Our rooftop installers are tired of fitting a separate inverter behind every panel. I want one box that hangs under a panel, takes four panels and feeds a house's single-phase grid: a four-input microinverter, 2000 VA at 230 V, 50 Hz. Each panel gives up to 16 A. Track from 16 to 60 V, and expect 65 V open-circuit on a cold morning. Lose no more than 5% at full load. Panels must be isolated from the mains to IEC 62109, with an insulation check before every start. It has to take 6 kV surges and stay under the household conducted-emission limit. It needs a status light, and it reports to our 868 MHz gateway.

It sits outdoors for years with nobody servicing it: IP67, air from -40 to 65 °C. It may cut power in the hottest air but must keep running. Without leads and plugs, keep everything within 420 x 300 mm and 45 mm deep, and under 6.5 kg, so one person can swap it with hand tools. It hangs on two M8 rail bolts 155 mm apart, and our earth bracket takes an M4 screw. Every panel gets one male and one female standard 4 mm PV plug on 4 mm² cable. The grid plug must fit our trunk tap, which has three 3 mm pins and a collar and two hooks for an oval nose 26.5 x 16 mm, 16 mm long. Every lead takes the usual 100 N cord pull.

Plan on 200,000 a year, mid-priced. We're a power-electronics maker. Hard tooling is fine at that volume, but our machining line can give a part only one clamping.

**Design reasoning**

**What four panels ask of a 45 mm deep box**

- Power: 2000 VA over four inputs is 500 W each. At 16 A that needs 500 / 16 = 31 V, so low-voltage panels are limited by current. The grid side carries 2000 / 230 = 8.7 A.
- Heat: I estimate 89 W lost at full load when hot. With IP67 and no servicing there can be no fan or vent.
- Pulsation: single-phase power pulses at 100 Hz, while a panel wants steady current.
- Force: the unit weighs 5.56 kg, so it hangs with 55 N. The 100 N cord pull is the harder case, and it must not reach a soldered joint.

**1. Eight low transformers, not four large ones**

Isolation rules out a plain boost converter. A flyback stage isolates and steps up in one part, so each input gets two, interleaved, at 250 W each. One 500 W stage with the same winding would carry 28 A rms in 2.3 mm² of litz, or 12 A/mm², with twice the copper loss of two smaller stages. Two stages run at 14.1 / 2.3 = 6.1 A/mm².

The ferrite halves close to 18.4 mm, and there are 19.2 mm between board and rim. The primary has 4 turns and 3.9 µH on a 14.8 mm leg (172 mm²). At 48 A peak the flux density is 3.9 x 48 / (4 x 172) = 0.27 T.

The secondary has 18 turns of triple-insulated litz, 12 inside the primary and 6 outside, which keeps leakage low. Its pins stand on a rail 22 mm from the centre. From the wrapped wire to the core is 22 - 1.7 - 13 = 7.3 mm.

At 253 V on the grid (358 V crest) and 60 V in, a rectifier blocks 358 + 4.5 x 60 = 628 V, so I use 1200 V parts. A switch sees 60 + 358 / 4.5 = 140 V before its spike, so it is a 200 V part.

**2. Capacitors that lie down**

A cold panel puts 65 V on its capacitors, too much for 63 V types, so I use 80 V ones. In the same can these hold 1500 µF instead of 2700. Six per input hold the ripple to 500 / (314 x 0.009 x 33) = 5.4 V peak to peak at 33 V. Four would allow 8.0 V. They are 36 mm long and 18 mm across, so they lie on the board, 16 in one row and eight in a second.

**3. A bridge that only unfolds**

The flybacks already shape half sine waves. Four switches turn over every other one at grid frequency. A bridge chopping at high frequency would add switching loss. Then come the inductor, two relays, a powder ring choke, a common-mode ring choke and the fuse. Varistors, a gas tube and a suppressor take surges.

**4. The case is the heat sink**

A plain box of this size has about 0.18 m² of surface. At an assumed 9 W/m²K, 89 W would lift it by 55 K, to 120 °C in the hottest air, which is too much for 105 °C capacitors. 26 long fins and 61 cross fins bring it to about 0.4 m², which would mean 25 K if all of it shed heat as well. Gaps of only 4.6 to 5 mm between the long fins over the floor hold the air back, so the true rise has yet to be worked out for the hung box. The capacitors run warmer than the case, so if its rise nears 105 - 65 = 40 K, the fins need wider gaps, or the output a deeper cut.

An extruded tray would give the long fins cheaply, but its open ends need two end plates and two more sealed joints, just where the leads leave. One A380 die casting gives floor, walls, fins and handle together. The floor is 2.5 mm and the walls are 4 mm.

**5. Heat leaves downward, height is used upward**

Switches and diodes sit under the board, on soft pads over lands in the floor. Posts and lands are milled in the same clamping, so the step between them sets the pads' squeeze from 1.5 to 1.1 mm. A 3 W switch loses about 3 x 0.0011 / (3 x 0.0001) = 11 K across its pad. A screw stands beside each switch and three round the bridge. Potting carries heat from the magnetics. A 0.25 mm polyester sheet insulates the cover, which lies only 0.8 mm above the cores.

**6. Hanging it with one pair of hands**

The cast handle is 213 mm wide, with a 102 x 28.5 mm grip. Two 10 mm slots, 155 mm apart, are open at the top and jog 8.5 mm the same way. One sideways push therefore seats both loose bolts under the slots' roofs before they are tightened. Pushed back under level roofs, the box would slip off them. Each roof therefore climbs 5 mm from its mouth to its far end: the box drops over its bolts and must rise 2 mm before it can slip off. Whether that is enough is to be tried with loose bolts.

**7. Nine leads through a sealed wall**

Glands screwed into the wall would need side drilling, a second clamping. Instead, notches open to the rim take rubber grommets, and the cover traps them. A brass ferrule is crimped 0.4 mm deep into every jacket and the grommet is moulded over it. Its tongue fills a keyway in the wall, so a pull goes into the casting.

The rim seal is a 2 mm cord in a 2.5 x 1.5 mm groove, squeezed by 25% and filling 84% of the groove. It runs over the grommets' flat tops. The 14 cover screws stand outside it.

A panel plug parted under load draws an arc that can burn. Eight locking clips that only a tool opens must therefore come in the box, one for each pair of plugs (they aren't in the model yet), and the controller stops every stage when the grid is switched off.

**8. A radio in a metal box**

The casting shields the radio, so a coaxial feeder leads to a small helix under a plastic cap on the end wall. The status lamps shine through a clear pipe in the floor, where one fin is interrupted.

**How the pieces are made**

- Housing: die-cast with draft, then faced, grooved, drilled and tapped from the cover side in one clamping, and powder coated.
- Cover: 2 mm 5052 sheet, pierced, blanked and anodised, with bare screw seats that earth it.
- Plug bodies, nuts and cap: injection-moulded flame-retardant PC. Claw rings and retainers: PA6.
- Grommets: moulded EPDM. Seals: moulded silicone.
- Contacts: cold-headed, the sockets slit; brass pins and phosphor bronze sockets, all tinned.
- Bobbins: moulded PPS, which bears soldering heat.
- Bought: semiconductors, capacitors, relays, fuse, surge parts, radio module, isolated converters, O-rings, screws, cable and the plugs' locking clips.

**Order of assembly**

1. Wind bobbins and chokes; close and clip the cores.
2. Solder the board and test it.
3. Bond the light pipe into the casting; lay the pads and the lamp seal.
4. Lower the board and drive its 20 screws.
5. On the bench, crimp contacts, build plugs, crimp ferrules and mould grommets over them.
6. Wedge the grommets into their notches. The panel leads' ends drop into forked terminals; solder them and the grid cores.
7. Fit the antenna and the earth ring.
8. Pour 0.87 litres of potting and cure it.
9. Lay the rim seal, fit the lined cover, tighten crosswise, and test at high voltage.

**Check against the brief**

| Target | Verdict |
|---|---|
| 420 x 300 x 45 mm | Met: 379 over antenna and grid grommet, 261 over the handle, 40.6 over screw heads |
| Under 6.5 kg | Met: 5.56 kg with potting and leads |
| 2000 VA, 230 V, 50 Hz | To be tested |
| 16 A, 16 to 60 V | To be tested; full 500 W only from about 33 V |
| 65 V open-circuit | Met by rating: the input capacitors bear 80 V |
| Loss up to 5% | To be tested; 89 / 2089 = 4.3% estimated |
| Isolation, insulation check | To be tested |
| Household emission limit | To be tested |
| 6 kV, IP67 | To be tested |
| -40 to 65 °C | Missed so far: the radio module isn't rated for 65 + 25 = 90 °C and needs a hotter-rated type; the rest is to be tested, with output cut back in the hottest air |
| Years without service | Not shown; the input capacitors' life must be worked out from their heat and ripple current |
| 100 N on each lead | To be tested |
| Rail bolts, earth screw, PV plugs | Bolts and screw met: 10 mm slots 155 mm apart for M8, and a tapped M4 hole in the handle; mating of the PV plugs and the fit of their clips are to be tested |
| Trunk tap | To be tested; the nose and the sockets' bores match in size, but the hooks and collar must be tried |
| Status light, 868 MHz | To be tested |
| Swap with hand tools | To be tested; it takes two bolts, the earth screw, eight clips and nine plugs, but the climbing slot roofs must hold the box while its bolts are loose |
| One clamping | Met: every cut on the housing is made from the cover side |
| Mid-priced at 200,000 a year | Not costed |

A weak spot I accept: potting means the unit is exchanged whole, never repaired.

One hazard stays open. Panel plugs must not be parted under load, and a tool still opens their clips, so the grid must be switched off first. A warning beside the plugs has to say so; none is drawn so far.

Besides the radio's heat rating, one need is missed and must be met before release. The fuse breaks 1.5 kA, so a stronger grid connection needs protection upstream. Houses can exceed that and burst the fuse, so it needs a type rated for the trunk's highest fault current, which may take more board. That current has to be settled first, then the fuse and its place. The model that follows doesn't have this fuse yet.

design.py (build123d, millimetres) builds the pieces and their assembly, and ends with product, the parts list, where each made piece names the folder of its shop programs. Its other words: bodies: what moves as one, the first standing still; joins: how the copies of a body hold; joints: a tree, each at 0 in the pose drawn; order: each copy with the way it comes from, and how far; show: about six seconds of the product at work; stands: false if it is held, hung or bolted down; mounted: what a wall, door or bench holds; limbs: a latch, tab or flap that bends as part of its piece; yearly: how many are made in a year; spec: the ratings, loads, sizes and flows of such a product; tools: tool points with their payload; harnesses: wires and cables with their ends, holds and runs, cut to length; fills: oil, gas, sand, potting or vacuum in a vessel, not drawn. Part 1 of 3:

FILE: design.py
"""Four-input solar microinverter, 2000 VA. The rim face lies at y = 0; depths run from it toward the fins (-y)."""

from collections import namedtuple
from functools import cache
from math import copysign, cos, pi, radians, sin, sqrt, tan

from build123d import *


# ---------------------------------------------------------------- case
LENGTH, HEIGHT, DEPTH, CORNER = 331, 218, 35.5, 15
END, MID = LENGTH / 2, HEIGHT / 2
SIDES = (-1, 1)
DRAFT, CORE_DRAFT, BORE_DRAFT, MOAT_DRAFT, DRILL_POINT = 1.5, 3, 0.6, 1, 140
FLANGE, WALL_INSET, TRAY_DEPTH, TRAY_EDGE = 4, 6.5, 27, 3
RIM, FLOOR, FLOOR_EDGE, FOOT_BLEND = 10.5, 2.5, 1.5, 0.6
ROOM_DEPTH = TRAY_DEPTH - FLOOR

FIN_ROOT, FIN_CORNER, FIN_EDGE, FIN_INSET, ROOT_BLEND = 3.6, 7, 0.7, 0.3, 0.8
FIN_COUNT, FIN_PITCH, LOW_FIN = 26, 7, 26.5
FULL_FINS, FIN_SHORT = range(7, 22), 1.8
FIN_ROWS = [LOW_FIN + k * FIN_PITCH for k in range(FIN_COUNT)]
TOP_FIN = FIN_ROWS[-1]
CROSS_ROOT, CROSS_PITCH, CROSS_ABOVE, CROSS_BELOW, CROSS_DROP = 3.2, 10, 30, 31, 0.1
RIB_X, RIB_WIDTH, RIB_HEIGHT = (20, 70, 130), 8, 2

HANDLE_WIDTH, HANDLE_TOP, HANDLE_THICK, HANDLE_CORNER, HANDLE_EDGE = 213, 261, 8.5, 12, 1
GRIP_WIDTH, GRIP_HEIGHT, GRIP_CORNER, GRIP_CHAMFER = 102, 28.5, 9, 0.4
# Dog-leg slots for M8 rail bolts
SLOT_WIDTH, SLOT_SPAN, SLOT_ENTRY, SLOT_SEAT = 10, 155, -4, 4.5
# The roof climbs from the mouth to the seat, so that the box drops over its bolts
SLOT_END, SLOT_KNEE, SLOT_RAMP, SLOT_ROOF, SLOT_CLIMB, SLOT_CORNER = 221.5, 233, 3, 248, 5, 3
SLOTS = [side * SLOT_SPAN / 2 for side in SIDES]
BOND_Z = 253.5  # M4 hole for the earth bracket
POCKET_DEPTH, POCKET_WALL, POCKET_CORNER, GRIP_POCKETS = 5.5, 3, 2, ((4, 26.5), (29, 51.5))

LIGHT_X, LIGHT_Z, LIGHT_GAP, LIGHT_HEAD, LIGHT_PROUD = 89.5, LOW_FIN + FIN_PITCH, 13, 5.5, 1.5
LIGHT_HOLE, LIGHT_LENGTH, LIGHT_SEAL = 4, 4.5, (3.5, 7, 4.5)  # the seal's bore, outside and free length

COVER_THICK, SCREW_INSET, M3_CLEAR, M4_CLEAR = 2, 4.5, 3.4, 4.5
BOSS_D, BOSS_DEPTH = 8, 10.5
# The seal's groove is milled with the rim: it squeezes the cord by 25% and is filled to 84%
SEAL_INSET, SEAL_CORD, GROOVE_WIDTH, GROOVE_DEPTH, GROOVE_STOCK, GROOVE_DRAFT = 8.5, 2, 2.5, 1.5, 0.3, 5
SHEET_THICK, SHEET_SIZE, SHEET_CORNER = 0.25, (304, 196), 1.5
# Tapped holes: thread, tap drill, thread depth, drilled depth
COVER_TAP, POST_TAP, EARTH_TAP = (4, 3.3, 7.1, 8.2), (3, 2.5, 4.2, 5), (4, 3.3, 8, 9.1)
CORED_LEAD = (3.1, 2.5, 7.5)  # cast ahead of each M4 hole: mouth, tip, depth

# ---------------------------------------------------------------- wall entries
DC_CABLE, DC_Z, DC_DEPTH, DC_PITCH = 5.7, 50, 5.5, 10  # H1Z2Z2-K 4 mm2; glands and grommets take 5.4 to 6.1
AC_CABLE, AC_Z, AC_DEPTH = 10, 188, 8
DC_ROWS = [DC_Z + (k - 1.5) * DC_PITCH for k in range(4)]
DC_BORES, AC_BORES = [(z - DC_Z, -DC_DEPTH) for z in DC_ROWS], [(0, -AC_DEPTH)]
# U-shaped outlines, open to the rim: width, depth, corner
DC_COLLAR, DC_FLANGE, AC_COLLAR, AC_FLANGE = (50, 20, 7), (46, 14.5, 6), (30, 24, 13), (24.5, 19, 11)
DC_NOTCH, DC_KEYWAY, AC_NOTCH, AC_KEYWAY = (42, 12.5, 5), (46.5, 17, 6), (20, 17, 9), (26, 21.5, 11.5)
ENTRIES = [(side, *entry) for side in SIDES for entry in ((DC_Z, DC_COLLAR, DC_NOTCH, DC_KEYWAY), (AC_Z, AC_COLLAR, AC_NOTCH, AC_KEYWAY))]
DC_FLANGE_THICK, DC_NOSE, DC_NOSE_WIDTH, DC_NOSE_HIGH = 3.5, 9.5, 41, 10.5
FLEX_GROOVE, FLEX_DEPTH, FLEX_RIB, FLEX_RIBS, FLEX_PITCH = 1.5, 0.8, 1.2, 3, 13
AC_FLANGE_THICK, AC_NOSE, AC_NOSE_D = 6.5, 13.5, 18
LIP_THICK, LIP_PLAY, GROMMET_SQUEEZE, GROMMET_BORE = 2, 0.5, 0.6, 0.9  # the bore as a share of the antenna's neck
KEYWAY_INSET, KEYWAY_WIDTH, GROMMET_MOUTH = 4, 3.6, 0.7
LIP_FACE = -RIM - LIP_PLAY - LIP_THICK
# Cord anchorage, for 100 N and 0.35 N m: a ferrule is crimped on each jacket, and the grommet is moulded over it
Ferrule = namedtuple("Ferrule", "cable outside inside crimped length")  # the tube as sawn, and its bore as crimped
DC_FERRULE, AC_FERRULE = Ferrule(DC_CABLE, 8, 6.4, 4.9, 8), Ferrule(AC_CABLE, 12, 10.4, 9.2, 10)
FERRULE_BACK, FERRULE_BELL, FERRULE_RAMP, JACKET_INSIDE, LEAD_IN_MOULD = -6, 0.8, 0.8, 3, 80
ANTENNA_D, ANTENNA_REACH, ANTENNA_TIP = 11.5, 34.5, 3.5
ANTENNA_BORE, ANTENNA_WALL, ANTENNA_BEAD = 7, 2, 0.6
HELIX_D, HELIX_WIRE, HELIX_PITCH, HELIX_TURNS, HELIX_FOOT, COAX = 5.2, 0.8, 2.4, 9, 9.5, 1.13
GROUND_D, GROUND_WALL, GROUND_LENGTH, GROUND_WEB, GROUND_HOLE, GROUND_TOP = 6.3, 0.7, 15, 1.2, 1.2, 5

COVER_SCREWS = [(side * (END - SCREW_INSET), z) for side in SIDES for z in (DC_Z - 31.5, DC_Z + 32.5, AC_Z - 18, AC_Z + 17)]
COVER_SCREWS += [(x, z) for z in (SCREW_INSET, HEIGHT - SCREW_INSET) for x in (-95, 0, 95)]

# ---------------------------------------------------------------- DC connectors, along their own z from the nut's back
Contact = namedtuple("Contact", "d length shank flange crimp crimp_bore pin mouth relief depth", defaults=(0, 0, 0, 0))
PV_BODY, SEAM, NOOK, GLAND_PITCH = 18.8, 0.4, 0.4, 1.5
PV_NUT, SHORT_NUT, LONG_NUT, FLUTES = 19, 6.5, 19.5, 10
# PV male: sleeve 12, mouth 9.7 x 5, bore 8.1 x 23, pin 4
MALE_LENGTH, SLEEVE, MOUTH_D, MOUTH_DEPTH, BORE_D, BORE_DEPTH, PIN_D = 42.5, 12, 9.7, 5, 8.1, 23, 4
MALE_WAIST, WAIST_HIGH, CHEEK_HIGH, CHEEK_THICK, MALE_CONE = 15, 7, 11.5, 1.4, 11
GUARD_D, GUARD_CORNER, GUARD_LENGTH, WINDOW_LENGTH = 18.2, 2.5, 6, 6.5  # wide enough for walls that fill
# PV female: barrel 8 x 22.5, step 9.2 x 4.5 with an O-ring, two latch arms
SHOULDER, BARREL_D, BARREL_LENGTH, STEP_D, STEP_LENGTH = 30.5, 8, 22.5, 9.2, 4.5
FEMALE_LENGTH = SHOULDER + BARREL_LENGTH
BARREL_TAPER, GAUGE_DRAFT = 0.1, 0.55  # barrel and bore narrow toward the tip, inside the standard's limits
SHOULDER_HIGH, TIP_HOLE = 11, 4.3
ARM_IN, ARM_THICK, ARM_WIDTH, ARM_LENGTH, BARB, ARM_PLAY, ARM_SWING = 6.8, 1, 6, 12.3, 0.65, 0.1, 8
ARM_OUT = ARM_IN + ARM_THICK
SHOULDER_WIDE = 2 * (ARM_OUT + BARB)
ARM_WAY, WINDOW_FLOOR = 2, 5.3  # a barb catches by 0.55, and passes the guard with 0.35 to spare
RING_BORE, RING_CORD, RING_GROOVE = 7.5, 1.3, 1.8
PV_THREAD, PV_BORE, NUT_BACK, CLAW_TIP, CLAW_END, SEAL_END, GATE_FLAT = 15, 9.6, 2, 1.2, 6, 10, 0.5
PV_SPIGOT = NUT_BACK + SEAM
CLAW_LAND, CLAW_BAND, CLAW_WALL, CLAW_SLOT, CLAW_BITE, DC_CLAWS, KEY_SPAN, KEY_WIDTH = 1.5, 1.5, 1.2, 1, 0.2, 5, 10.6, 1.5
SEAL_SQUEEZE, SEAL_CREST, COLLAR_PLAY = 0.25, 1, 0.6
MALE_SEAT, FEMALE_SEAT, CONTACT_FLANGE, SHANK_LENGTH, CRIMP_LENGTH, CONTACT_EDGE = 16.5, 28, 1.2, 3.2, 5.3, 0.2
PIN = Contact(d=PIN_D, length=15, shank=4.4, flange=8.4, crimp=4.2, crimp_bore=2.8)
SOCKET = Contact(d=5.2, length=24, shank=6, flange=PIN.flange, crimp=4.2, crimp_bore=2.8, pin=PIN_D, mouth=3.8, relief=10.5, depth=11.3)
FINGER_ROOM = 5.6  # the barrel's bore at the socket's mouth, which the pin spreads to 5.4
SLIT, SOCKET_LAND, SOCKET_RAMP, FIT = 0.6, 1.4, 0.8, 0.2
PRESS = 0.035  # of the plain shank; its knurl stands 0.1 prouder and is not drawn
# Each lead of one side, from below: kind, x of the nut's back, z of the connector, points (x, z) that draw it into its jog, length that this adds.
LEADS = [("male", 254.5, 20, [(200, 28), (222, 33), (236, 41), (242, 16)], 4.2),
         ("female", 242.5, DC_ROWS[1], [], 0),
         ("female", 264.5, 64.5, [(200, 58), (215, 56), (229, 52), (235, 67.5), (250, 64)], 1.6),
         ("male", 218, 76.5, [(188, 67), (200, 63), (210, 75)], 2.5)]
# x about which the leads bend; how far, at the least radius that each cable bears in use; and the angle at which a plug clears its neighbours
LEAD_BEND, DC_SWING, AC_SWING, LEAD_ASIDE = 197, 45, 30, 25

# ---------------------------------------------------------------- AC plug, along its own z from the nut's back
PLUG_X, PLUG_D, AC_NUT, AC_NUT_CONE, AC_NUT_TAIL = -246.5, 21, 17, 6, 13.5
PLUG_NECK, PLUG_BAND, PLUG_SHOULDER, PLUG_LENGTH = 24, 1.5, 58.5, 74.5
PLUG_SECTION = (22, 36.5, 8)
NOSE_WIDTH, NOSE_HIGH, NOSE_WALL, NOSE_GAP, NOSE_RECESS = 16, 26.5, 1.5, 1.3, 1.5
TUNNEL_WIDTH, TUNNEL_SPAN, TUNNEL_WALL, TUNNEL_HIGH, TUNNEL_WINDOW = 8.5, 36.3, 1.55, 3.2, 6.5
TUNNELS = [(0, side * (TUNNEL_SPAN / 2 - TUNNEL_WALL - TUNNEL_HIGH / 2)) for side in SIDES]
GRIP_FIRST, GRIP_PITCH, GRIP_GROOVE, GRIP_LENGTHS = 31.5, 4.9, 1.2, (12, 13, 14, 15)
AC_POLES = {"L": (0.8, -6.4), "N": (0.8, 6.4), "PE": (-1.5, 0)}
AC_CORINGS, AC_CORING_D, AC_MOUTH = [(x, side * y) for x, y in ((2.7, 2), (-3, 4.2)) for side in SIDES], 1.9, 4.8
AC_THREAD, AC_PITCH, AC_BORE, AC_SPIGOT, AC_SEAL_START, AC_SEAL_END, AC_CLAWS, AC_KEY_SPAN = 17, 1, 13.2, 7, 9, 16, 8, 14.2
PLUG_WALL, PLUG_STEP, PLUG_LIP, RETAINER_THICK, AC_SEAT, NOSE_WEB, TOWER_D = 2, 1.5, 1, 1.2, 58.5, 65, 7.6
PLUG_SEAM = PLUG_SHOULDER - PLUG_BAND
HEAD_BACK = PLUG_SEAM - PLUG_LIP
AC_CONE = AC_SPIGOT - SEAM - (AC_THREAD - AC_CABLE - 1) / 2  # where the nut's 45 degree cone begins
AC_SOCKET = Contact(d=4, length=12, shank=4.3, flange=5.2, crimp=3, crimp_bore=1.9, pin=3, mouth=2.85, relief=7, depth=8.5)

# ---------------------------------------------------------------- board and what stands on it, as (x, z)
BOARD_INSET, BOARD_CORNER, BOARD_THICK, BOARD_GAP = 12.5, 5, 1.6, 3.7
BOARD_UNDER = ROOM_DEPTH - BOARD_GAP
BOARD_TOP = BOARD_UNDER - BOARD_THICK
TAIL = BOARD_THICK + 0.7  # leads end this far below the board's top, 3 clear of the floor
POST_D = 6
POSTS = [(side * x, z) for side in SIDES for x, z in ((RIB_X[2], 30), (RIB_X[1], 65), (RIB_X[2], 198))]
FILTER_POST = (-RIB_X[1], 198)  # its screw earths the Y capacitors ahead of the chokes
POSTS += [(RIB_X[0], 30), (RIB_X[1], 163), FILTER_POST]
EARTH_X, EARTH_Z, EARTH_DEPTH, EARTH_D, EARTH_WEB, EARTH_RING, WASHER_THICK = -108, 198, 15, 8, 3, 0.8, 0.5

STAGE_PITCH, STAGE_Z = 37.2, 138
STAGES = [((k - 3.5) * STAGE_PITCH, STAGE_Z) for k in range(8)]
# A post beside each switch and three round the bridge, all over a fin or rib, hold the hot parts on their pads
POSTS += [(x - 12.5, FIN_ROWS[13]) for x, _ in STAGES] + [(22, FIN_ROWS[20]), (22, 199), (74, 201)]
CORE_Z = 135.5  # the transformers' cores count as panel side: bare metal of the grid side stays 7.3 from them
FILTER_Z, CHOKE_Z = 184, 178  # the output filter's line, up to the relays and past them: live above it, neutral below
INDUCTOR = (3, FILTER_Z, 90)  # its core counts as live: the cover's sheet reaches 5 past it
CORE_LENGTH, CORE_WIDTH, CORE_HALF, CORE_PLATE, CORE_CHAMFER = 36, 26, 9.2, 3.5, 3.5
CORE_LEG, CORE_WINDOW, CORE_MOUTH, CORE_NOTCH, AIR_GAP = 14.8, 30.6, 21, 6.5, 1.15
CLIP_WIDTH, CLIP_THICK, CLIP_REACH, CLIP_SEAT, CLIP_BEND, CLIP_CATCH, CLIP_RAMP = 6, 0.3, 6, 0.5, 1.2, 0.7, 1.5
BOBBIN_BORE, BOBBIN_WALL, BOBBIN_FLANGE, BOBBIN_HIGH = 15.4, 0.8, 30, 11.2
LOWER_FLANGE, UPPER_FLANGE, FLANGE_THINNING, LEAD_SLOT = 1.3, 0.9, 0.1, 5.4
RAIL_LENGTH, RAIL_START, RAIL_STEP, RAIL_END = 20, 13.3, 16.5, 24.2
PIN_SPAN, PIN_ROW, END_ROW, COIL_PIN, COIL_PIN_LENGTH = 10, 22, -17, 1.4, 10.5
PIN_COLLAR, PIN_STANDOFF, PIN_PRESS = 3, 0.6, 0.015  # the pin's knurl is not drawn
COIL_PINS = [(side * PIN_SPAN / 2, PIN_ROW) for side in SIDES]
TAP_PIN = (0, PIN_ROW)  # joins the secondary's two parts
TRANSFORMER_PINS = COIL_PINS + [TAP_PIN]
COIL_ENDS = [(side * PIN_SPAN / 2, END_ROW) for side in SIDES]  # the heavy primary's tinned ends go straight into the board
WRAP_D, WRAP_HIGH, SOLDER_GAP, END_LEVEL, END_BEND = 3.4, 3, 0.04, 2.1, 2
PRIMARY_LITZ, SECONDARY_LITZ, INDUCTOR_WIRE = 2.3, 1.2, (2.2, 1)  # across; the secondary's over its triple insulation
COIL_LOW, COIL_HIGH = CORE_PLATE + LOWER_FLANGE, BOBBIN_HIGH - LOWER_FLANGE - UPPER_FLANGE
# Radii outward: tube, inner secondary (two layers), tape, primary, tape, outer secondary (one layer), wrap.
# Between the secondary's parts the primary has 3.9 uH, of which 0.12 leak
COIL_R = (BOBBIN_BORE / 2 + BOBBIN_WALL, 10.9, 11, 13.6, 13.7, 14.9, 15)

PRIMARY_TURNS, LAYER_TURNS, INDUCTOR_TURNS, DC_CHOKE_TURNS, FILTER_CHOKE_TURNS, AC_CHOKE_TURNS = 4, 6, 14, 4, 8, 20
SECONDARY_TURNS = 3 * LAYER_TURNS  # with its lead-in turn a layer takes 8.4 of the bobbin's 9
PRIMARY_STRANDS, SECONDARY_STRANDS, PRIMARY_AMPS, SECONDARY_AMPS = 294, 60, 14.1, 2.3  # rms, at 250 W a stage from 33 V
LITZ, CHOKE_WIRE, SWITCHING_HZ, PANEL_VOLTS, PANEL_AMPS, GRID_AMPS = 0.1, 1.7, 140000, 40, 16, 8.7

RING_OUT, RING_IN, RING_HIGH, RING_EDGE, RING_SHELL = 22, 14, 10, 0.8, 0.7
TURN_BUILD, TURN_PLAY, TURN_EDGE, FIRST_TURN = 2, 0.4, 0.6, 25  # a wire's room, and the angle at which each coil begins
AC_CHOKE_WIRE, AC_CHOKE_BANK = 1.45, 1.8  # AWG 15; in the ring its turns lie on one another, and take that much more room
BASE_D, BASE_THICK, BASE_HOLE, DIVIDER, DIVIDER_PLAY = 27, 1.5, 3.8, 1.5, 0.8
RING_WALL, LEAD_CIRCLE = (RING_OUT - RING_IN) / 2, RING_OUT + TURN_BUILD
TURN_EYE = RING_HIGH - 2 * RING_EDGE + RING_WALL  # the thick wire arches over the ring's faces
RING_LEVEL = BASE_THICK + TURN_BUILD + TURN_EYE / 2
CHOKE_LEADS = [(u * LEAD_CIRCLE / 2 * cos(radians(FIRST_TURN)), v * LEAD_CIRCLE / 2 * sin(radians(FIRST_TURN))) for v in SIDES for u in SIDES]
DC_CHOKES = [(side * 110, z) for side in SIDES for z in (29, 57)]
FILTER_CHOKE, AC_CHOKE = (-61, CHOKE_Z), (-89, CHOKE_Z)  # against noise between live and neutral, and between both and earth

CAP_D, CAP_LENGTH, CAP_REACH, CAP_Z, LOW_CAP_Z = 18, 36, 3, 110, 22
TERMINAL_WIDTH, TERMINAL_THICK, TERMINAL_FORK, TERMINAL_LEG, TERMINAL_LEGS, TERMINAL_CORNER, TERMINAL_NOOK = 7.5, 1, 3, 1.5, 3.6, 1, 0.5
TERMINAL_HIGH = BOARD_TOP - DC_DEPTH + TERMINAL_FORK
TERMINAL_X, RELAY_X, RELAY_SPAN = 141, -32, 25
AC_TERMINALS = {"L": (-126, 187), "N": (-126, 176)}
TERMINALS = [(side * TERMINAL_X, z) for side in SIDES for z in DC_ROWS] + list(AC_TERMINALS.values())

# Parts whose leads pass through the board: places (x, z, turn), leads in their own coordinates, wire, hole
Leaded = namedtuple("Leaded", "places leads wire hole")
CAP_PLACES = [((k - 7.5) * STAGE_PITCH / 2, CAP_Z) for k in range(16)]
CAP_PLACES += [((k - 7.5) * STAGE_PITCH / 2, LOW_CAP_Z, 180) for k in (3, 4, 5, 6, 7, 10, 11, 12)]  # the gap is for a post
CAPS = Leaded(CAP_PLACES, [(side * 3.75, 0) for side in SIDES], 0.8, 1.1)
RELAYS = Leaded([(RELAY_X, FILTER_Z - side * RELAY_SPAN / 2) for side in SIDES], [(x, side * 3.75) for x in (-12, 8, 13) for side in SIDES], 1, 1.3)
LINK_CAPS = Leaded([(x, FILTER_Z, 90) for x in (68.5, 79.5)], [(side * 11.25, 0) for side in SIDES], 0.8, 1.1)
FILTER_CAPS = LINK_CAPS._replace(places=[(RELAY_X, FILTER_Z, 180), (-108.5, CHOKE_Z, 90)])
Y_CAPS = Leaded([(-56.5, FILTER_POST[1] + side * 3) for side in SIDES], [(side * 7.5, 0) for side in SIDES], 0.8, 1.1)
VARISTORS = Leaded([(-122.5, 169), (-122.5, 163), (-139, 163)], [(side * 3.75, 0) for side in SIDES], 0.8, 1.1)
GAS_TUBE = Leaded([(-144.5, 173, 90)], [(side * 6, 0) for side in SIDES], 0.8, 1.1)
SUPPRESSOR = Leaded([(35, FILTER_Z, 90)], [(side * 12.1, 0) for side in SIDES], 1.3, 1.6)
FUSE = Leaded([(-118.5, 186.5, 90)], [(side * 12.5, 0) for side in SIDES], 1, 1.3)
AUX = Leaded([(113, 169), (113, 177.5)], [(k * 2.54, -1.9) for k in (-3, -2, 2, 3)], 0.6, 1)
LUGS = Leaded(TERMINALS, [(0, side * TERMINAL_LEGS / 2) for side in SIDES], TERMINAL_LEG, 2)
COILS = Leaded([(x, CORE_Z) for x, _ in STAGES], TRANSFORMER_PINS, COIL_PIN, 1.8)
PRIMARY_ENDS = Leaded(COILS.places, COIL_ENDS, PRIMARY_LITZ, 2.7)
FILTER_COIL = COILS._replace(places=[INDUCTOR], leads=COIL_PINS)
FILTER_END = PRIMARY_ENDS._replace(places=[INDUCTOR], leads=COIL_ENDS[1:])
DC_RINGS = Leaded(DC_CHOKES, CHOKE_LEADS, CHOKE_WIRE, BASE_HOLE)
FILTER_RING = Leaded([FILTER_CHOKE], CHOKE_LEADS, CHOKE_WIRE, 2)
AC_RING = Leaded([AC_CHOKE], CHOKE_LEADS, AC_CHOKE_WIRE, 1.8)

# Bodies of bought parts: along their own x and y, and high
PACKAGE_HIGH = 2.3
SWITCH_SIZE, DIODE_SIZE, BRIDGE_SIZE = (10.1, 9.9, PACKAGE_HIGH), (6.1, 6.6, PACKAGE_HIGH), (15.4, 6.5, PACKAGE_HIGH)
RELAY_SIZE, FILM_SIZE, Y_CAP_SIZE = (29, 12.7, 15.7), (26.5, 10, 18.5), (18, 5, 11)
RADIO_SIZE, AUX_SIZE, SUPPRESSOR_SIZE, SUPPRESSOR_LIFT = (16, 16, 1.8), (22, 7.5, 12.5), (16.5, 10.5, 10.5), 2.5
VARISTOR_SIZE, GAS_TUBE_SIZE, FUSE_SIZE = (15.5, 5), (8, 6), (5.2, 20)  # across, long
SWITCHES = [(x + 3, z - 10, 0) for x, z in STAGES]
SWITCH_FEET = [(side * 6.25, side * (k - 3.5) * 1.2) for side in SIDES for k in range(8)]  # seven for the source, the gate, eight for the drain
DIODES = [(x - 1.5, z + 9, 180) for x, z in STAGES]
BRIDGE_X, BRIDGE_PITCH = 48, 10
BRIDGE = [(BRIDGE_X, FILTER_Z + (k - 1.5) * BRIDGE_PITCH, turn) for k, turn in enumerate((0, 180, 180, 0))]
RADIO, RADIO_SOCKET = (140, 178, 90), (126, 189, 90)
# The pads insulate too: they stand 1.5 out round a switch, and over 3 round the bridge's live backs
PAD_SIZE, BRIDGE_PAD_SIZE, PAD_CORNER, PAD_THICK, PAD_FITTED = (13, 13), (22, 43), 1.5, 1.5, 1.1
# Lands on the floor under the hot parts
LANDS, BRIDGE_LAND = [(x, z) for x, z, _ in SWITCHES + DIODES], (BRIDGE_X, FILTER_Z)
LAND_SIZE, BRIDGE_LAND_SIZE, LAND_DRAFT, SEAT_STOCK = (11, 11), (16, 37), 10, 0.3
LAND_DEPTH = BOARD_UNDER + PACKAGE_HIGH + PAD_FITTED

STANDING = (Align.CENTER, Align.CENTER, Align.MIN)


# ---------------------------------------------------------------- shared sketches and bodies
def lean(length, angle=DRAFT):
    return length * tan(radians(angle))


def taper(length, angle=BORE_DRAFT):
    """What a drafted diameter gains over that length."""
    return 2 * lean(length, angle)


def level(depth):
    """The plane at that depth under the rim; it looks toward the fins."""
    return Plane.XZ.offset(depth)


def case_outline(inset=0, depth=0):
    with BuildSketch(level(depth)) as outline:
        with Locations((0, MID)):
            RectangleRounded(LENGTH - 2 * inset, HEIGHT - 2 * inset, CORNER - inset)
    return outline.sketch


def drafted(outline, length, angle=DRAFT):
    """An outline on a level, extruded toward the fins (a negative length: toward the cover) with its sides leaning in."""
    prisms = []
    for face in outline.faces():
        prism = Solid.extrude(face, (0, -length, 0))
        prisms.append(prism.draft(prism.faces().sort_by(Axis.Y)[1:-1], Plane(face.center(), z_dir=(0, -length, 0)), angle))
    return prisms


def pocket_cores(outline, depth):
    """Pockets that open toward the cover, with blended floors."""
    return [core.fillet(ROOT_BLEND, core.faces().sort_by(Axis.Y)[0].edges()) for core in drafted(outline, depth, CORE_DRAFT)]


def wall_plane(side, z):
    """An entry in an end wall: its z points out of the case and its y toward the cover."""
    return Plane((side * END, 0, z), x_dir=(0, 0, -side), z_dir=(side, 0, 0))


def u_outline(plane, width, depth, corner):
    with BuildSketch(plane) as outline:
        foot = width / 2 - lean(depth, CORE_DRAFT)
        Polygon((-width / 2, 0), (-foot, -depth), (foot, -depth), (width / 2, 0), align=None)
        fillet(outline.vertices().group_by(Axis.Y)[0], corner)
    return outline.sketch


def rounded(*corners):
    """A polygon; a corner's third number is its radius."""
    with BuildSketch() as outline:
        Polygon(*[corner[:2] for corner in corners], align=None)
        for u, v, *radius in corners:
            if any(radius):
                fillet(outline.vertices().sort_by_distance((u, v, 0))[0], *radius)
    return outline.sketch


def turned(*profile):
    """A body of revolution about z, from corners (diameter, z) or (diameter, z, radius)."""
    with BuildPart() as body:
        with BuildSketch(Plane.XZ):
            add(rounded(*[(d / 2, *rest) for d, *rest in profile]))
        revolve(axis=Axis.Z)
    return body.part


def tube(bore, outside, start, end):
    return turned((bore, start), (outside, start), (outside, end), (bore, end))


def tapped_hole(thread, drill, thread_depth, drill_depth):
    point = drill_depth + lean(drill / 2, 90 - DRILL_POINT / 2)
    return turned((0, 0), (thread, 0), (thread, thread_depth), (drill, thread_depth), (drill, drill_depth), (0, point))


# ---------------------------------------------------------------- housing
@cache
def fin(start, end, root, depth=DEPTH):
    """A fin along x, from the flange to that depth."""
    with BuildPart() as blade:
        with BuildSketch(level(FLANGE)) as foot:
            with Locations(((start + end) / 2, 0)):
                Rectangle(end - start, root)
        add(drafted(foot.sketch, depth - FLANGE))
        fillet(blade.edges().group_by(Axis.Y)[0].sort_by(SortBy.LENGTH)[:2], FIN_CORNER)
        flanks = blade.faces().sort_by(SortBy.AREA)[-2:]
        fillet([e for flank in flanks for e in flank.edges().sort_by(Axis.Y)[:-1]], FIN_EDGE)
    return blade.part


def slot_outline(x, depth):
    entry, seat, half = x + SLOT_ENTRY, x + SLOT_SEAT, SLOT_WIDTH / 2
    with BuildSketch(level(depth)) as outline:
        with BuildLine():
            sides = Polyline((seat + half, SLOT_END + half), (seat + half, SLOT_ROOF), (entry + half, SLOT_ROOF - SLOT_CLIMB),
                             (entry + half, HANDLE_TOP + half), (entry - half, HANDLE_TOP + half),
                             (entry - half, SLOT_KNEE + SLOT_RAMP), (seat - half, SLOT_KNEE), (seat - half, SLOT_END + half))
            ThreePointArc(sides @ 1, (seat, SLOT_END), sides @ 0)
        make_face()
        for corner in ((seat + half, SLOT_ROOF, 0), (entry - half, SLOT_KNEE + SLOT_RAMP, 0)):
            fillet(outline.vertices().sort_by_distance(corner)[0], SLOT_CORNER)
    return outline.sketch


def handle_pockets():
    """On the cover side: round the slots, and along the grip."""
    with BuildSketch() as pockets:
        with Locations((0, HEIGHT + POCKET_WALL / 3)):
            Rectangle(HANDLE_WIDTH - 2 * POCKET_WALL, HANDLE_TOP - HEIGHT - 4 * POCKET_WALL / 3, align=(Align.CENTER, Align.MIN))
            fillet(pockets.vertices().group_by(Axis.Y)[-1], HANDLE_CORNER - POCKET_WALL)
            Rectangle(GRIP_WIDTH + 2 * POCKET_WALL, HANDLE_TOP, mode=Mode.SUBTRACT)
        for x in SLOTS:
            for middle, low, high in ((x + SLOT_SEAT, HEIGHT, SLOT_ROOF + POCKET_WALL), (x + SLOT_ENTRY, SLOT_KNEE - POCKET_WALL / 2, HANDLE_TOP)):
                with Locations((middle, low)):
                    Rectangle(SLOT_WIDTH + 2 * POCKET_WALL, high - low, align=(Align.CENTER, Align.MIN), mode=Mode.SUBTRACT)
        for side in SIDES:
            for left, right in GRIP_POCKETS:
                with Locations((side * (left + right) / 2, (HEIGHT + GRIP_HEIGHT + HANDLE_TOP) / 2)):
                    Rectangle(right - left, HANDLE_TOP - HEIGHT - GRIP_HEIGHT - 2 * POCKET_WALL)
        fillet(pockets.vertices() - pockets.edges().filter_by(GeomType.CIRCLE).vertices(), POCKET_CORNER)
    return level(0) * pockets.sketch


def handle():
    root = HEIGHT - RIM
    with BuildPart() as plate:
        with BuildSketch(level(0)) as outline:
            with Locations((0, root)):
                Rectangle(HANDLE_WIDTH, HANDLE_TOP - root, align=(Align.CENTER, Align.MIN))
            fillet(outline.vertices().group_by(Axis.Y)[-1], HANDLE_CORNER)
        add(drafted(outline.sketch, HANDLE_THICK))
        with BuildSketch(level(HANDLE_THICK)) as grip:
            with Locations((0, HEIGHT + GRIP_HEIGHT / 2)):
                RectangleRounded(GRIP_WIDTH, GRIP_HEIGHT, GRIP_CORNER)
        add(drafted(grip.sketch, -HANDLE_THICK), mode=Mode.SUBTRACT)
        for x in SLOTS:
            add(drafted(slot_outline(x, HANDLE_THICK), -HANDLE_THICK), mode=Mode.SUBTRACT)
        fillet(plate.faces().sort_by(Axis.Y)[0].edges().sort_by(Axis.Z)[1:], HANDLE_EDGE)
        add(pocket_cores(handle_pockets(), POCKET_DEPTH), mode=Mode.SUBTRACT)
    return plate.part


def tub(inset, depth, edge):
    with BuildPart() as body:
        add(drafted(case_outline(inset), depth))
        fillet(body.faces().sort_by(Axis.Y)[0].edges(), edge)
    return body.part


def rooted(body, blades, cut=None):
    """The body with fins on it, blended at their roots; not where it is cut off, at the flange and at that z."""
    finned = body.fuse(*blades)
    roots = [(edge, edge.center()) for edge in new_edges(body, *blades, combined=finned)]
    return finned.fillet(ROOT_BLEND, [edge for edge, at in roots if round(at.Y, 3) != -FLANGE and round(at.Z, 3) != cut])


def finned_tray():
    tray = tub(WALL_INSET, TRAY_DEPTH, TRAY_EDGE).split(level(FLANGE))
    # Long fins: those at the grommets end short, and one is broken at the status light
    blades = []
    for k, z in enumerate(FIN_ROWS):
        reach = END - (FIN_INSET if k in FULL_FINS else FIN_SHORT)
        spans = [(-reach, LIGHT_X - LIGHT_GAP / 2), (LIGHT_X + LIGHT_GAP / 2, reach)] if z == LIGHT_Z else [(-reach, reach)]
        blades += [Pos(0, 0, z) * fin(*span, FIN_ROOT) for span in spans]
    zones = [rooted(tray, blades)]
    # Cross fins, which run out in the first and last long fin
    for count, start, turn, length, keep in ((CROSS_ABOVE, TOP_FIN, -90, HEIGHT - TOP_FIN, Keep.TOP), (CROSS_BELOW, LOW_FIN, 90, LOW_FIN, Keep.BOTTOM)):
        blade = fin(FIN_INSET - length, length - FIN_INSET, CROSS_ROOT, DEPTH - CROSS_DROP).split(Plane.YZ)
        blades = [Pos((k - (count - 1) / 2) * CROSS_PITCH, 0, start) * Rot(0, turn, 0) * blade for k in range(count)]
        zones.append(rooted(tray.split(Plane.XY.offset(start), keep), blades, start))
    return zones


def keyway(size):
    """A groove round an entry's notch, on its wall plane; the grommet's tongue fills it."""
    with BuildPart() as groove:
        extrude(u_outline(Plane.XY.offset(-KEYWAY_INSET), *size), KEYWAY_WIDTH / 2, both=True)
        draft(groove.faces().filter_by(Axis.Z), level(0), DRAFT)
    return groove.part


def seal_groove(stock=0, angle=0):
    path, half, depth = case_outline(SEAL_INSET).wire(), GROOVE_WIDTH / 2 - stock, GROOVE_DEPTH - stock
    with BuildPart() as groove:
        with BuildSketch(Plane(path @ 0, x_dir=(0, -1, 0), z_dir=path % 0)):
            Polygon((0, -half), (depth, lean(depth, angle) - half), (depth, half - lean(depth, angle)), (0, half), align=None)
        sweep(path=path)
    return groove.part


def land_outlines(depth, margin=0):
    with BuildSketch(level(depth)) as lands:
        for spots, size in ((LANDS, LAND_SIZE), ([BRIDGE_LAND], BRIDGE_LAND_SIZE)):
            with Locations(*spots):
                RectangleRounded(*[side + 2 * margin for side in size], PAD_CORNER + margin)
    return lands.sketch


def room():
    """What the die's core leaves open: the room with its notches and seal groove, less posts and lands."""
    with BuildPart() as core:
        add(tub(RIM, ROOM_DEPTH, FLOOR_EDGE))
        for side, z, _, notch, groove in ENTRIES:
            extrude(u_outline(wall_plane(side, z), *notch), LIP_FACE)
            add(wall_plane(side, z) * keyway(groove))
        add(seal_groove(GROOVE_STOCK, GROOVE_DRAFT))
        for spots, d, depth in ((POSTS, POST_D, BOARD_UNDER - SEAT_STOCK), ([(EARTH_X, EARTH_Z)], EARTH_D, EARTH_DEPTH)):
            high = ROOM_DEPTH - depth
            with Locations(level(depth)), Locations(*spots):
                Cone(d / 2, d / 2 + lean(high, CORE_DRAFT), high, align=STANDING, mode=Mode.SUBTRACT)
        # A web ties the earth post to the wall
        with BuildSketch(level(ROOM_DEPTH)) as web:
            with Locations((EARTH_X, EARTH_Z)):
                Rectangle(EARTH_WEB, HEIGHT - RIM - EARTH_Z, align=(Align.CENTER, Align.MIN))
        add(drafted(web.sketch, EARTH_DEPTH - ROOM_DEPTH, CORE_DRAFT), mode=Mode.SUBTRACT)
        add(drafted(land_outlines(ROOM_DEPTH), LAND_DEPTH - SEAT_STOCK - ROOM_DEPTH, LAND_DRAFT), mode=Mode.SUBTRACT)
        fillet(core.faces().sort_by(Axis.Y)[0].inner_wires().edges(), FOOT_BLEND)
    return core.part


def casting():
    """The housing before it is machined."""
    with BuildPart() as housing:
        # Flange and handle
        add([*drafted(case_outline(), FLANGE), handle()])
        # Low ribs across the floor
        with BuildSketch(level(TRAY_DEPTH)) as ribs:
            with Locations(*[(side * x, (LOW_FIN + TOP_FIN) / 2) for side in SIDES for x in RIB_X]):
                Rectangle(RIB_WIDTH, TOP_FIN - LOW_FIN)
        add(drafted(ribs.sketch, RIB_HEIGHT, CORE_DRAFT))
        # Bosses for the cover screws
        with BuildSketch(level(FLANGE)) as bosses:
            for x, z in COVER_SCREWS:
                inward = Vector(-x, 0) if abs(x) == END - SCREW_INSET else Vector(0, MID - z)
                SlotCenterPoint(Vector(x, z) + inward.normalized() * SCREW_INSET / 2, (x, z), BOSS_D)
                if z in FIN_ROWS:
                    with Locations(Vector(x, z) + inward.normalized() * SCREW_INSET / 3):
                        Rectangle(SCREW_INSET - ROOT_BLEND, 2 * FIN_PITCH)
        add(drafted(bosses.sketch, BOSS_DEPTH - FLANGE, CORE_DRAFT))
        # Collars round the entries
        for side, z, collar, *_ in ENTRIES:
            face = Plane(wall_plane(side, z).offset(-FIN_INSET / 2).location * Rot(DRAFT, 0, 0))
            extrude(u_outline(face, *collar), RIM, dir=(-side, 0, 0))
        add(finned_tray(), clean=False)
        add(room(), clean=False, mode=Mode.SUBTRACT)
    return housing.part


def make_housing():
    holes = [level(depth) * Pos(spot) * tapped_hole(*tap) for spots, depth, tap in (
        (COVER_SCREWS, 0, COVER_TAP), (POSTS, BOARD_UNDER, POST_TAP), ([(EARTH_X, EARTH_Z)], EARTH_DEPTH, EARTH_TAP)) for spot in spots]
    holes.append(level(ROOM_DEPTH) * Pos(LIGHT_X, LIGHT_Z) * Solid.make_cylinder(LIGHT_HOLE / 2, FLOOR))
    holes.append(level(0) * Pos(0, BOND_Z) * Solid.make_cylinder(EARTH_TAP[0] / 2, HANDLE_THICK))
    # Posts and lands are milled, so that the step between them sets the pads' squeeze
    stock = drafted(land_outlines(LAND_DEPTH, FOOT_BLEND), -2 * SEAT_STOCK)
    stock += [level(BOARD_UNDER) * Pos(spot) * tube(0, POST_D + FOOT_BLEND, -2 * SEAT_STOCK, 0) for spot in POSTS]
    with BuildPart() as housing:
        add(casting(), clean=False)
        # The parting line's edge is broken where the fingers bear
        with BuildSketch(level(0)) as grip:
            with Locations((0, HEIGHT + GRIP_HEIGHT / 2)):
                RectangleRounded(GRIP_WIDTH + 2 * GRIP_CHAMFER, GRIP_HEIGHT + 2 * GRIP_CHAMFER, GRIP_CORNER + GRIP_CHAMFER)
        add([*stock, *holes, seal_groove(), *drafted(grip.sketch, HANDLE_EDGE, 45)], clean=False, mode=Mode.SUBTRACT)
    return housing.part


def make_cover():
    with BuildPart() as cover:
        extrude(case_outline(), -COVER_THICK)
        with BuildSketch(level(0)):
            with Locations(*COVER_SCREWS):
                Circle(M4_CLEAR / 2)
        extrude(amount=-COVER_THICK, mode=Mode.SUBTRACT)
    return cover.part


def make_rim_seal():
    path = case_outline(SEAL_INSET, GROOVE_DEPTH - SEAL_CORD / 2).wire()
    with BuildPart() as seal:
        with BuildSketch(Plane(path @ 0, z_dir=path % 0)):
            Circle(SEAL_CORD / 2)
        sweep(path=path)
    return seal.part


def make_insulating_sheet():
    with BuildPart() as sheet:
        with BuildSketch(level(0)):
            with Locations((0, MID)):
                RectangleRounded(*SHEET_SIZE, SHEET_CORNER)
        extrude(amount=SHEET_THICK)
    return sheet.part


def make_light_pipe():
    shank = LIGHT_HOLE - FIT
    with BuildPart() as pipe:
        add(turned((0, -LIGHT_LENGTH), (shank - taper(LIGHT_LENGTH), -LIGHT_LENGTH), (shank, 0), (LIGHT_HEAD, 0),
                   (LIGHT_HEAD - taper(LIGHT_PROUD, CORE_DRAFT), LIGHT_PROUD), (0, LIGHT_PROUD)))
        fillet(pipe.faces().sort_by(Axis.Z)[-1].edges(), 0.8)
        chamfer(pipe.faces().sort_by(Axis.Z)[0].edges(), 0.3)
    return pipe.part


def make_light_seal():
    """Squeezed between floor and board, it keeps the potting out of the way from the lamps to the pipe."""
    bore, outside, length = LIGHT_SEAL
    return tube(bore, outside, 0, length)


def thermal_pad(size):
    with BuildPart() as pad:
        with BuildSketch():
            RectangleRounded(*size, PAD_CORNER)
        extrude(amount=PAD_THICK)
    return pad.part


def make_thermal_pad():
    return thermal_pad(PAD_SIZE)


def make_bridge_thermal_pad():
    return thermal_pad(BRIDGE_PAD_SIZE)


# ---------------------------------------------------------------- grommets and antenna, drawn on their wall plane
def ferrule_waist(size):
    """Where a ferrule's crimp begins to close, is closed, begins to open, and is open again."""
    return FERRULE_BELL, FERRULE_BELL + FERRULE_RAMP, size.length - FERRULE_BELL - FERRULE_RAMP, size.length - FERRULE_BELL


def ferrule_outside(size):
    """A hexagonal waist between two round ends; it holds as much metal as the tube did."""
    flat = sqrt(pi * (size.outside ** 2 - size.inside ** 2 + size.crimped ** 2) / (8 * sqrt(3)))
    with BuildPart() as body:
        Cylinder(size.outside / 2, size.length, align=STANDING)
        with BuildSketch(Plane.XZ):
            Polygon(*zip((size.outside / 2 + FIT, flat, flat, size.outside / 2 + FIT), ferrule_waist(size)[::-1]), align=None)
        die = extrude(amount=size.outside / 2, both=True, mode=Mode.PRIVATE)
        with PolarLocations(0, 6, start_angle=30):
            add(die, mode=Mode.SUBTRACT)
    return body.part


def ferrule(size):
    """As crimped: its waist is sunk into the jacket, and its bell mouths don't cut it."""
    with BuildPart() as sleeve:
        add(ferrule_outside(size))
        add(turned((0, 0), (size.inside, 0), *zip((size.inside, size.crimped, size.crimped, size.inside), ferrule_waist(size)),
                   (size.inside, size.length), (0, size.length)), mode=Mode.SUBTRACT)
    return sleeve.part


def make_dc_anchor_ferrule():
    return ferrule(DC_FERRULE)


def make_ac_anchor_ferrule():
    return ferrule(AC_FERRULE)


def anchored_leads(size, bores):
    """Jackets with their ferrules, as they lie in a grommet's mould."""
    with BuildPart() as leads:
        with Locations(*bores):
            Cylinder(size.cable / 2, LEAD_IN_MOULD)
            with Locations((0, 0, FERRULE_BACK)):
                add(ferrule_outside(size))
    return leads.solids()


def grommet(notch, tongue, flange, thick, nose=None):
    """A neck with a tongue, which wedges into the notch between two flanges; the rim seal crosses its flat top."""
    width, depth, corner = notch
    with BuildPart() as body:
        extrude(u_outline(Plane.XY, flange[0], flange[1], flange[2]), thick)
        fillet(body.faces().sort_by(Axis.Z)[-1].edges().sort_by(Axis.Y)[:-1], 1.2)
        extrude(u_outline(Plane.XY, width + 2 * GROMMET_SQUEEZE, depth + GROMMET_SQUEEZE, corner + GROMMET_SQUEEZE), LIP_FACE)
        extrude(u_outline(Plane.XY.offset(LIP_FACE), *flange), LIP_THICK)
        add([keyway(tongue), nose] if nose else keyway(tongue))
        with Locations((0, 0, -SEAL_INSET)):
            Box(flange[0], 2 * GROOVE_DEPTH, GROOVE_WIDTH, mode=Mode.SUBTRACT)
    return body.part


def make_dc_grommet():
    with BuildPart() as nose:
        with BuildSketch():
            with Locations((0, -DC_DEPTH)):
                SlotOverall(DC_NOSE_WIDTH, DC_NOSE_HIGH)
        extrude(amount=DC_NOSE)
        fillet(nose.faces().sort_by(Axis.Z)[-1].edges(), 1.5)
        # A groove round its root lets it flex; ribs bridge the groove
        with BuildSketch(Plane.XY.offset(DC_FLANGE_THICK)):
            with Locations((0, -DC_DEPTH)):
                SlotOverall(DC_NOSE_WIDTH, DC_NOSE_HIGH)
                SlotOverall(DC_NOSE_WIDTH - 2 * FLEX_DEPTH, DC_NOSE_HIGH - 2 * FLEX_DEPTH, mode=Mode.SUBTRACT)
                with GridLocations(FLEX_PITCH, 0, FLEX_RIBS, 1):
                    Rectangle(FLEX_RIB, DC_NOSE_HIGH, mode=Mode.SUBTRACT)
        extrude(amount=FLEX_GROOVE, mode=Mode.SUBTRACT)
    with BuildPart() as body:
        add(grommet(DC_NOTCH, DC_KEYWAY, DC_FLANGE, DC_FLANGE_THICK, nose.part))
        add(anchored_leads(DC_FERRULE, DC_BORES), mode=Mode.SUBTRACT)
    return body.part


def make_ac_grommet():
    with BuildPart() as nose:
        with Locations((0, -AC_DEPTH, AC_FLANGE_THICK)):
            Cylinder(AC_NOSE_D / 2, AC_NOSE - AC_FLANGE_THICK, align=STANDING)
        fillet(nose.edges().sort_by(Axis.Z)[-1], 2.5)
    with BuildPart() as body:
        add(grommet(AC_NOTCH, AC_KEYWAY, AC_FLANGE, AC_FLANGE_THICK, nose.part))
        add(anchored_leads(AC_FERRULE, AC_BORES), mode=Mode.SUBTRACT)
    return body.part


def make_antenna_grommet():
    with BuildPart() as body:
        add(grommet(AC_NOTCH, AC_KEYWAY, AC_FLANGE, DC_FLANGE_THICK))
        with Locations(*AC_BORES):
            Hole(GROMMET_BORE * AC_CABLE / 2)
        # Lead-in for the cap's bead
        chamfer(body.faces().sort_by(Axis.Z)[-1].inner_wires().edges(), GROMMET_MOUTH)
    return body.part


def make_antenna_cap():
    foot, roof = LIP_FACE - LIP_THICK, ANTENNA_REACH - ANTENNA_WALL
    with BuildPart() as cap:
        add(turned((ANTENNA_BORE, foot), (AC_CABLE - ANTENNA_BEAD, foot), (AC_CABLE + 2 * ANTENNA_BEAD, LIP_FACE), (AC_CABLE, LIP_FACE),
                   (AC_CABLE, DC_FLANGE_THICK), (ANTENNA_D + 0.5, DC_FLANGE_THICK), (ANTENNA_D - 0.5, ANTENNA_REACH),
                   (0, ANTENNA_REACH), (0, roof), (ANTENNA_BORE - 2 * lean(roof - foot, 0.6), roof)))
        fillet(cap.faces().sort_by(Axis.Z)[-1].edges(), ANTENNA_TIP)
    return cap.part

def make_antenna_helix():
    """A shortened quarter wave for 868 MHz. Its first half turn starts on the axis, where the feeder's core is soldered on."""
    with BuildPart() as helix:
        with BuildLine() as wire:
            tail = Helix(HELIX_PITCH / 2, HELIX_PITCH / 4, HELIX_D / 4, center=(-HELIX_D / 4, 0, 0))
            turn = Helix(HELIX_PITCH, HELIX_PITCH, HELIX_D / 2, center=(0, 0, HELIX_PITCH / 4), mode=Mode.PRIVATE)
            add([Pos(0, 0, k * HELIX_PITCH) * Rot(0, 0, 180) * turn for k in range(HELIX_TURNS)])
        with BuildSketch(Plane(tail @ 0, z_dir=tail % 0)):
            Circle(HELIX_WIRE / 2)
        sweep(path=wire.line, is_frenet=True)
    return helix.part


def sleeve_profile():
    """(diameter, z) corners of the antenna's sleeve before it is pierced."""
    bore, foot, web = GROUND_D - 2 * GROUND_WALL, GROUND_TOP - GROUND_LENGTH, GROUND_TOP - GROUND_WEB
    return [(0, web), (bore, web), (bore, foot), (GROUND_D, foot), (GROUND_D, GROUND_TOP - NOOK), (GROUND_D - 2 * NOOK, GROUND_TOP), (0, GROUND_TOP)]


def make_antenna_sleeve():
    """The ground at the helix's feed: the feeder's braid is soldered into its hole."""
    with BuildPart() as sleeve:
        add(turned(*sleeve_profile()))
        Hole(GROUND_HOLE / 2)
    return sleeve.part


# ---------------------------------------------------------------- DC connectors
def gland_bore(seat):
    """The room for claw ring, seal and collar, up to the contact's seat, with keyways for the claw ring."""
    with BuildPart() as bore:
        add(turned((0, 0), (PV_BORE + taper(SEAL_END), 0), (PV_BORE - taper(seat - SEAL_END), seat), (0, seat)))
        fillet(bore.faces().sort_by(Axis.Z)[-1].edges(), 0.6)
        Box(KEY_WIDTH + FIT, KEY_SPAN + FIT, CLAW_END + FIT, align=STANDING)
    return bore.part


def flanks(width, start, end):
    """What a body lacks at its two sides; the flats lean in from the parting line."""
    with BuildPart() as sides:
        with BuildSketch(Plane.XY.offset(start)):
            edge = width / 2 - lean(PV_BODY / 2)
            Polygon((width / 2, 0), (edge, -PV_BODY / 2), (PV_BODY, -PV_BODY / 2), (PV_BODY, PV_BODY / 2), (edge, PV_BODY / 2), align=None)
            mirror(about=Plane.YZ)
        extrude(amount=end - start)
    return sides.part


def quartered(z, *quarter):
    """A section that is alike about both axes, from the corners of its first quarter; the first lies on the parting line."""
    half = [*quarter, *[(-u, *rest) for u, *rest in reversed(quarter[1:])]]
    return Plane.XY.offset(z) * rounded(*half, *[(-u, -v, *radius) for u, v, *radius in half])


def latch_ways():
    """Ways through the guard for the mate's latch arms."""
    with BuildPart() as ways:
        with BuildSketch(Plane.XY.offset(MALE_LENGTH - GUARD_LENGTH)):
            with GridLocations(2 * (ARM_OUT + ARM_PLAY) - ARM_WAY, 0, 2, 1):
                RectangleRounded(ARM_WAY, ARM_WIDTH + 2 * NOOK, NOOK)
        extrude(amount=GUARD_LENGTH, taper=-BORE_DRAFT)
    return ways.part


def make_male_body():
    start, guard = SHORT_NUT + SEAM, MALE_LENGTH - GUARD_LENGTH
    window, mouth, floor = guard - WINDOW_LENGTH, MALE_LENGTH - MOUTH_DEPTH, MALE_LENGTH - BORE_DEPTH
    bore, flank, groove, top = BORE_D - BARREL_TAPER, MALE_WAIST / 2, WAIST_HIGH / 2, CHEEK_HIGH / 2
    cheek, roof = flank - CHEEK_THICK, SLEEVE / 2 + FIT / 4
    with BuildPart() as body:
        # Cone, sleeve and threaded spigot
        add(turned((0, start), (PV_BODY, start), (PV_BODY, start + 0.5), (SLEEVE, start + MALE_CONE), (SLEEVE, guard), (0, guard)))
        add(flanks(MALE_WAIST, start, window), mode=Mode.SUBTRACT)
        add(tube(0, PV_THREAD, PV_SPIGOT, start))
        # Waist with a cheek on each side, and latch guard
        waist = quartered(start, (flank, 0), (flank - lean(top), top, NOOK), (cheek + lean(top - groove), top, NOOK), (cheek, groove, NOOK))
        extrude(waist, window - start)
        extrude(quartered(guard, (GUARD_D / 2, 0), (GUARD_D / 2 - lean(roof), roof, GUARD_CORNER)), GUARD_LENGTH)
        chamfer(body.faces().sort_by(Axis.Z)[-1].edges(), 0.3)
        add(gland_bore(MALE_SEAT), mode=Mode.SUBTRACT)
        # Contact seat, bore, and the mouth with a lead-in for the mate's O-ring
        add(turned((0, 0), (PIN.shank - PRESS, 0), (PIN.shank - PRESS, floor), (bore, floor, NOOK), (bore + taper(mouth - floor, GAUGE_DRAFT), mouth),
                   (MOUTH_D - taper(MOUTH_DEPTH), mouth, NOOK), (MOUTH_D, MALE_LENGTH - 0.6), (MOUTH_D + 0.5, MALE_LENGTH), (0, MALE_LENGTH)),
            mode=Mode.SUBTRACT)
        add(latch_ways(), mode=Mode.SUBTRACT)
        # Windows in which the barbs catch and the arms are pressed in
        with BuildSketch(Plane.XZ):
            with Locations(*[(side * (WINDOW_FLOOR + GUARD_D / 2), window + WINDOW_LENGTH / 2) for side in SIDES]):
                Rectangle(GUARD_D, WINDOW_LENGTH)
        extrude(amount=SLEEVE, both=True, taper=-BORE_DRAFT, mode=Mode.SUBTRACT)
    return body.part


def make_female_body():
    start, step = LONG_NUT + SEAM, SHOULDER + STEP_LENGTH
    groove, root = SHOULDER + (STEP_LENGTH - RING_GROOVE) / 2, SHOULDER - lean(SHOULDER_HIGH / 2, BORE_DRAFT)
    catch, tip, lip = SHOULDER + GUARD_LENGTH + FIT, SHOULDER + ARM_LENGTH, FEMALE_SEAT + SOCKET.length + FIT
    with BuildPart() as body:
        # A cone that flattens toward the shoulder
        add(turned((0, start), (PV_BODY, start), (PV_BODY, start + 1.5), (GUARD_D, SHOULDER), (0, SHOULDER)))
        add(flanks(SHOULDER_WIDE, start, SHOULDER), mode=Mode.SUBTRACT)
        with BuildSketch(Plane.YZ):
            with BuildLine():
                flank = RadiusArc((PV_BODY / 2 + FIT, start + 1), (SHOULDER_HIGH / 2, root), 16)
                Polyline(flank @ 1, (0, SHOULDER), (0, step), (PV_BODY / 2 + FIT, step), flank @ 0)
            make_face()
            mirror(about=Plane.YZ)
        extrude(amount=PV_BODY, both=True, mode=Mode.SUBTRACT)
        # Threaded spigot, step with its O-ring groove, and barrel
        add(turned((0, PV_SPIGOT), (PV_THREAD, PV_SPIGOT), (PV_THREAD, start), (STEP_D, start), (STEP_D, groove),
                   (RING_BORE, groove, NOOK), (RING_BORE, groove + RING_GROOVE, NOOK), (STEP_D, groove + RING_GROOVE), (STEP_D, step),
                   (BARREL_D, step, NOOK), (BARREL_D - BARREL_TAPER, FEMALE_LENGTH - 1), (BARREL_D - 1, FEMALE_LENGTH), (0, FEMALE_LENGTH)))
        # Latch arms, blended where they bend most
        with BuildSketch(Plane.XZ):
            Polygon((ARM_IN, root), (ARM_OUT, root), (ARM_OUT, catch), (ARM_OUT + BARB, catch),
                    (ARM_OUT + BARB, catch + 2), (ARM_OUT - ARM_PLAY, tip), (ARM_IN + 0.3, tip), (ARM_IN, catch), align=None)
            mirror(about=Plane.YZ)
        extrude(amount=ARM_WIDTH / 2, both=True)
        for face, radius in ((ARM_IN, NOOK), (ARM_OUT, FIT)):
            feet = body.edges().filter_by_position(Axis.Z, root, SHOULDER)
            fillet([edge for edge in feet if round(abs(edge.center().X), 3) == face], radius)
        add(gland_bore(FEMALE_SEAT), mode=Mode.SUBTRACT)
        seat = SOCKET.shank - PRESS
        add(turned((0, FEMALE_SEAT), (seat, FEMALE_SEAT), (seat, FEMALE_SEAT + SHANK_LENGTH), (FINGER_ROOM, lip),
                   (TIP_HOLE, lip), (TIP_HOLE + 0.5, FEMALE_LENGTH), (0, FEMALE_LENGTH)), mode=Mode.SUBTRACT)
    return body.part
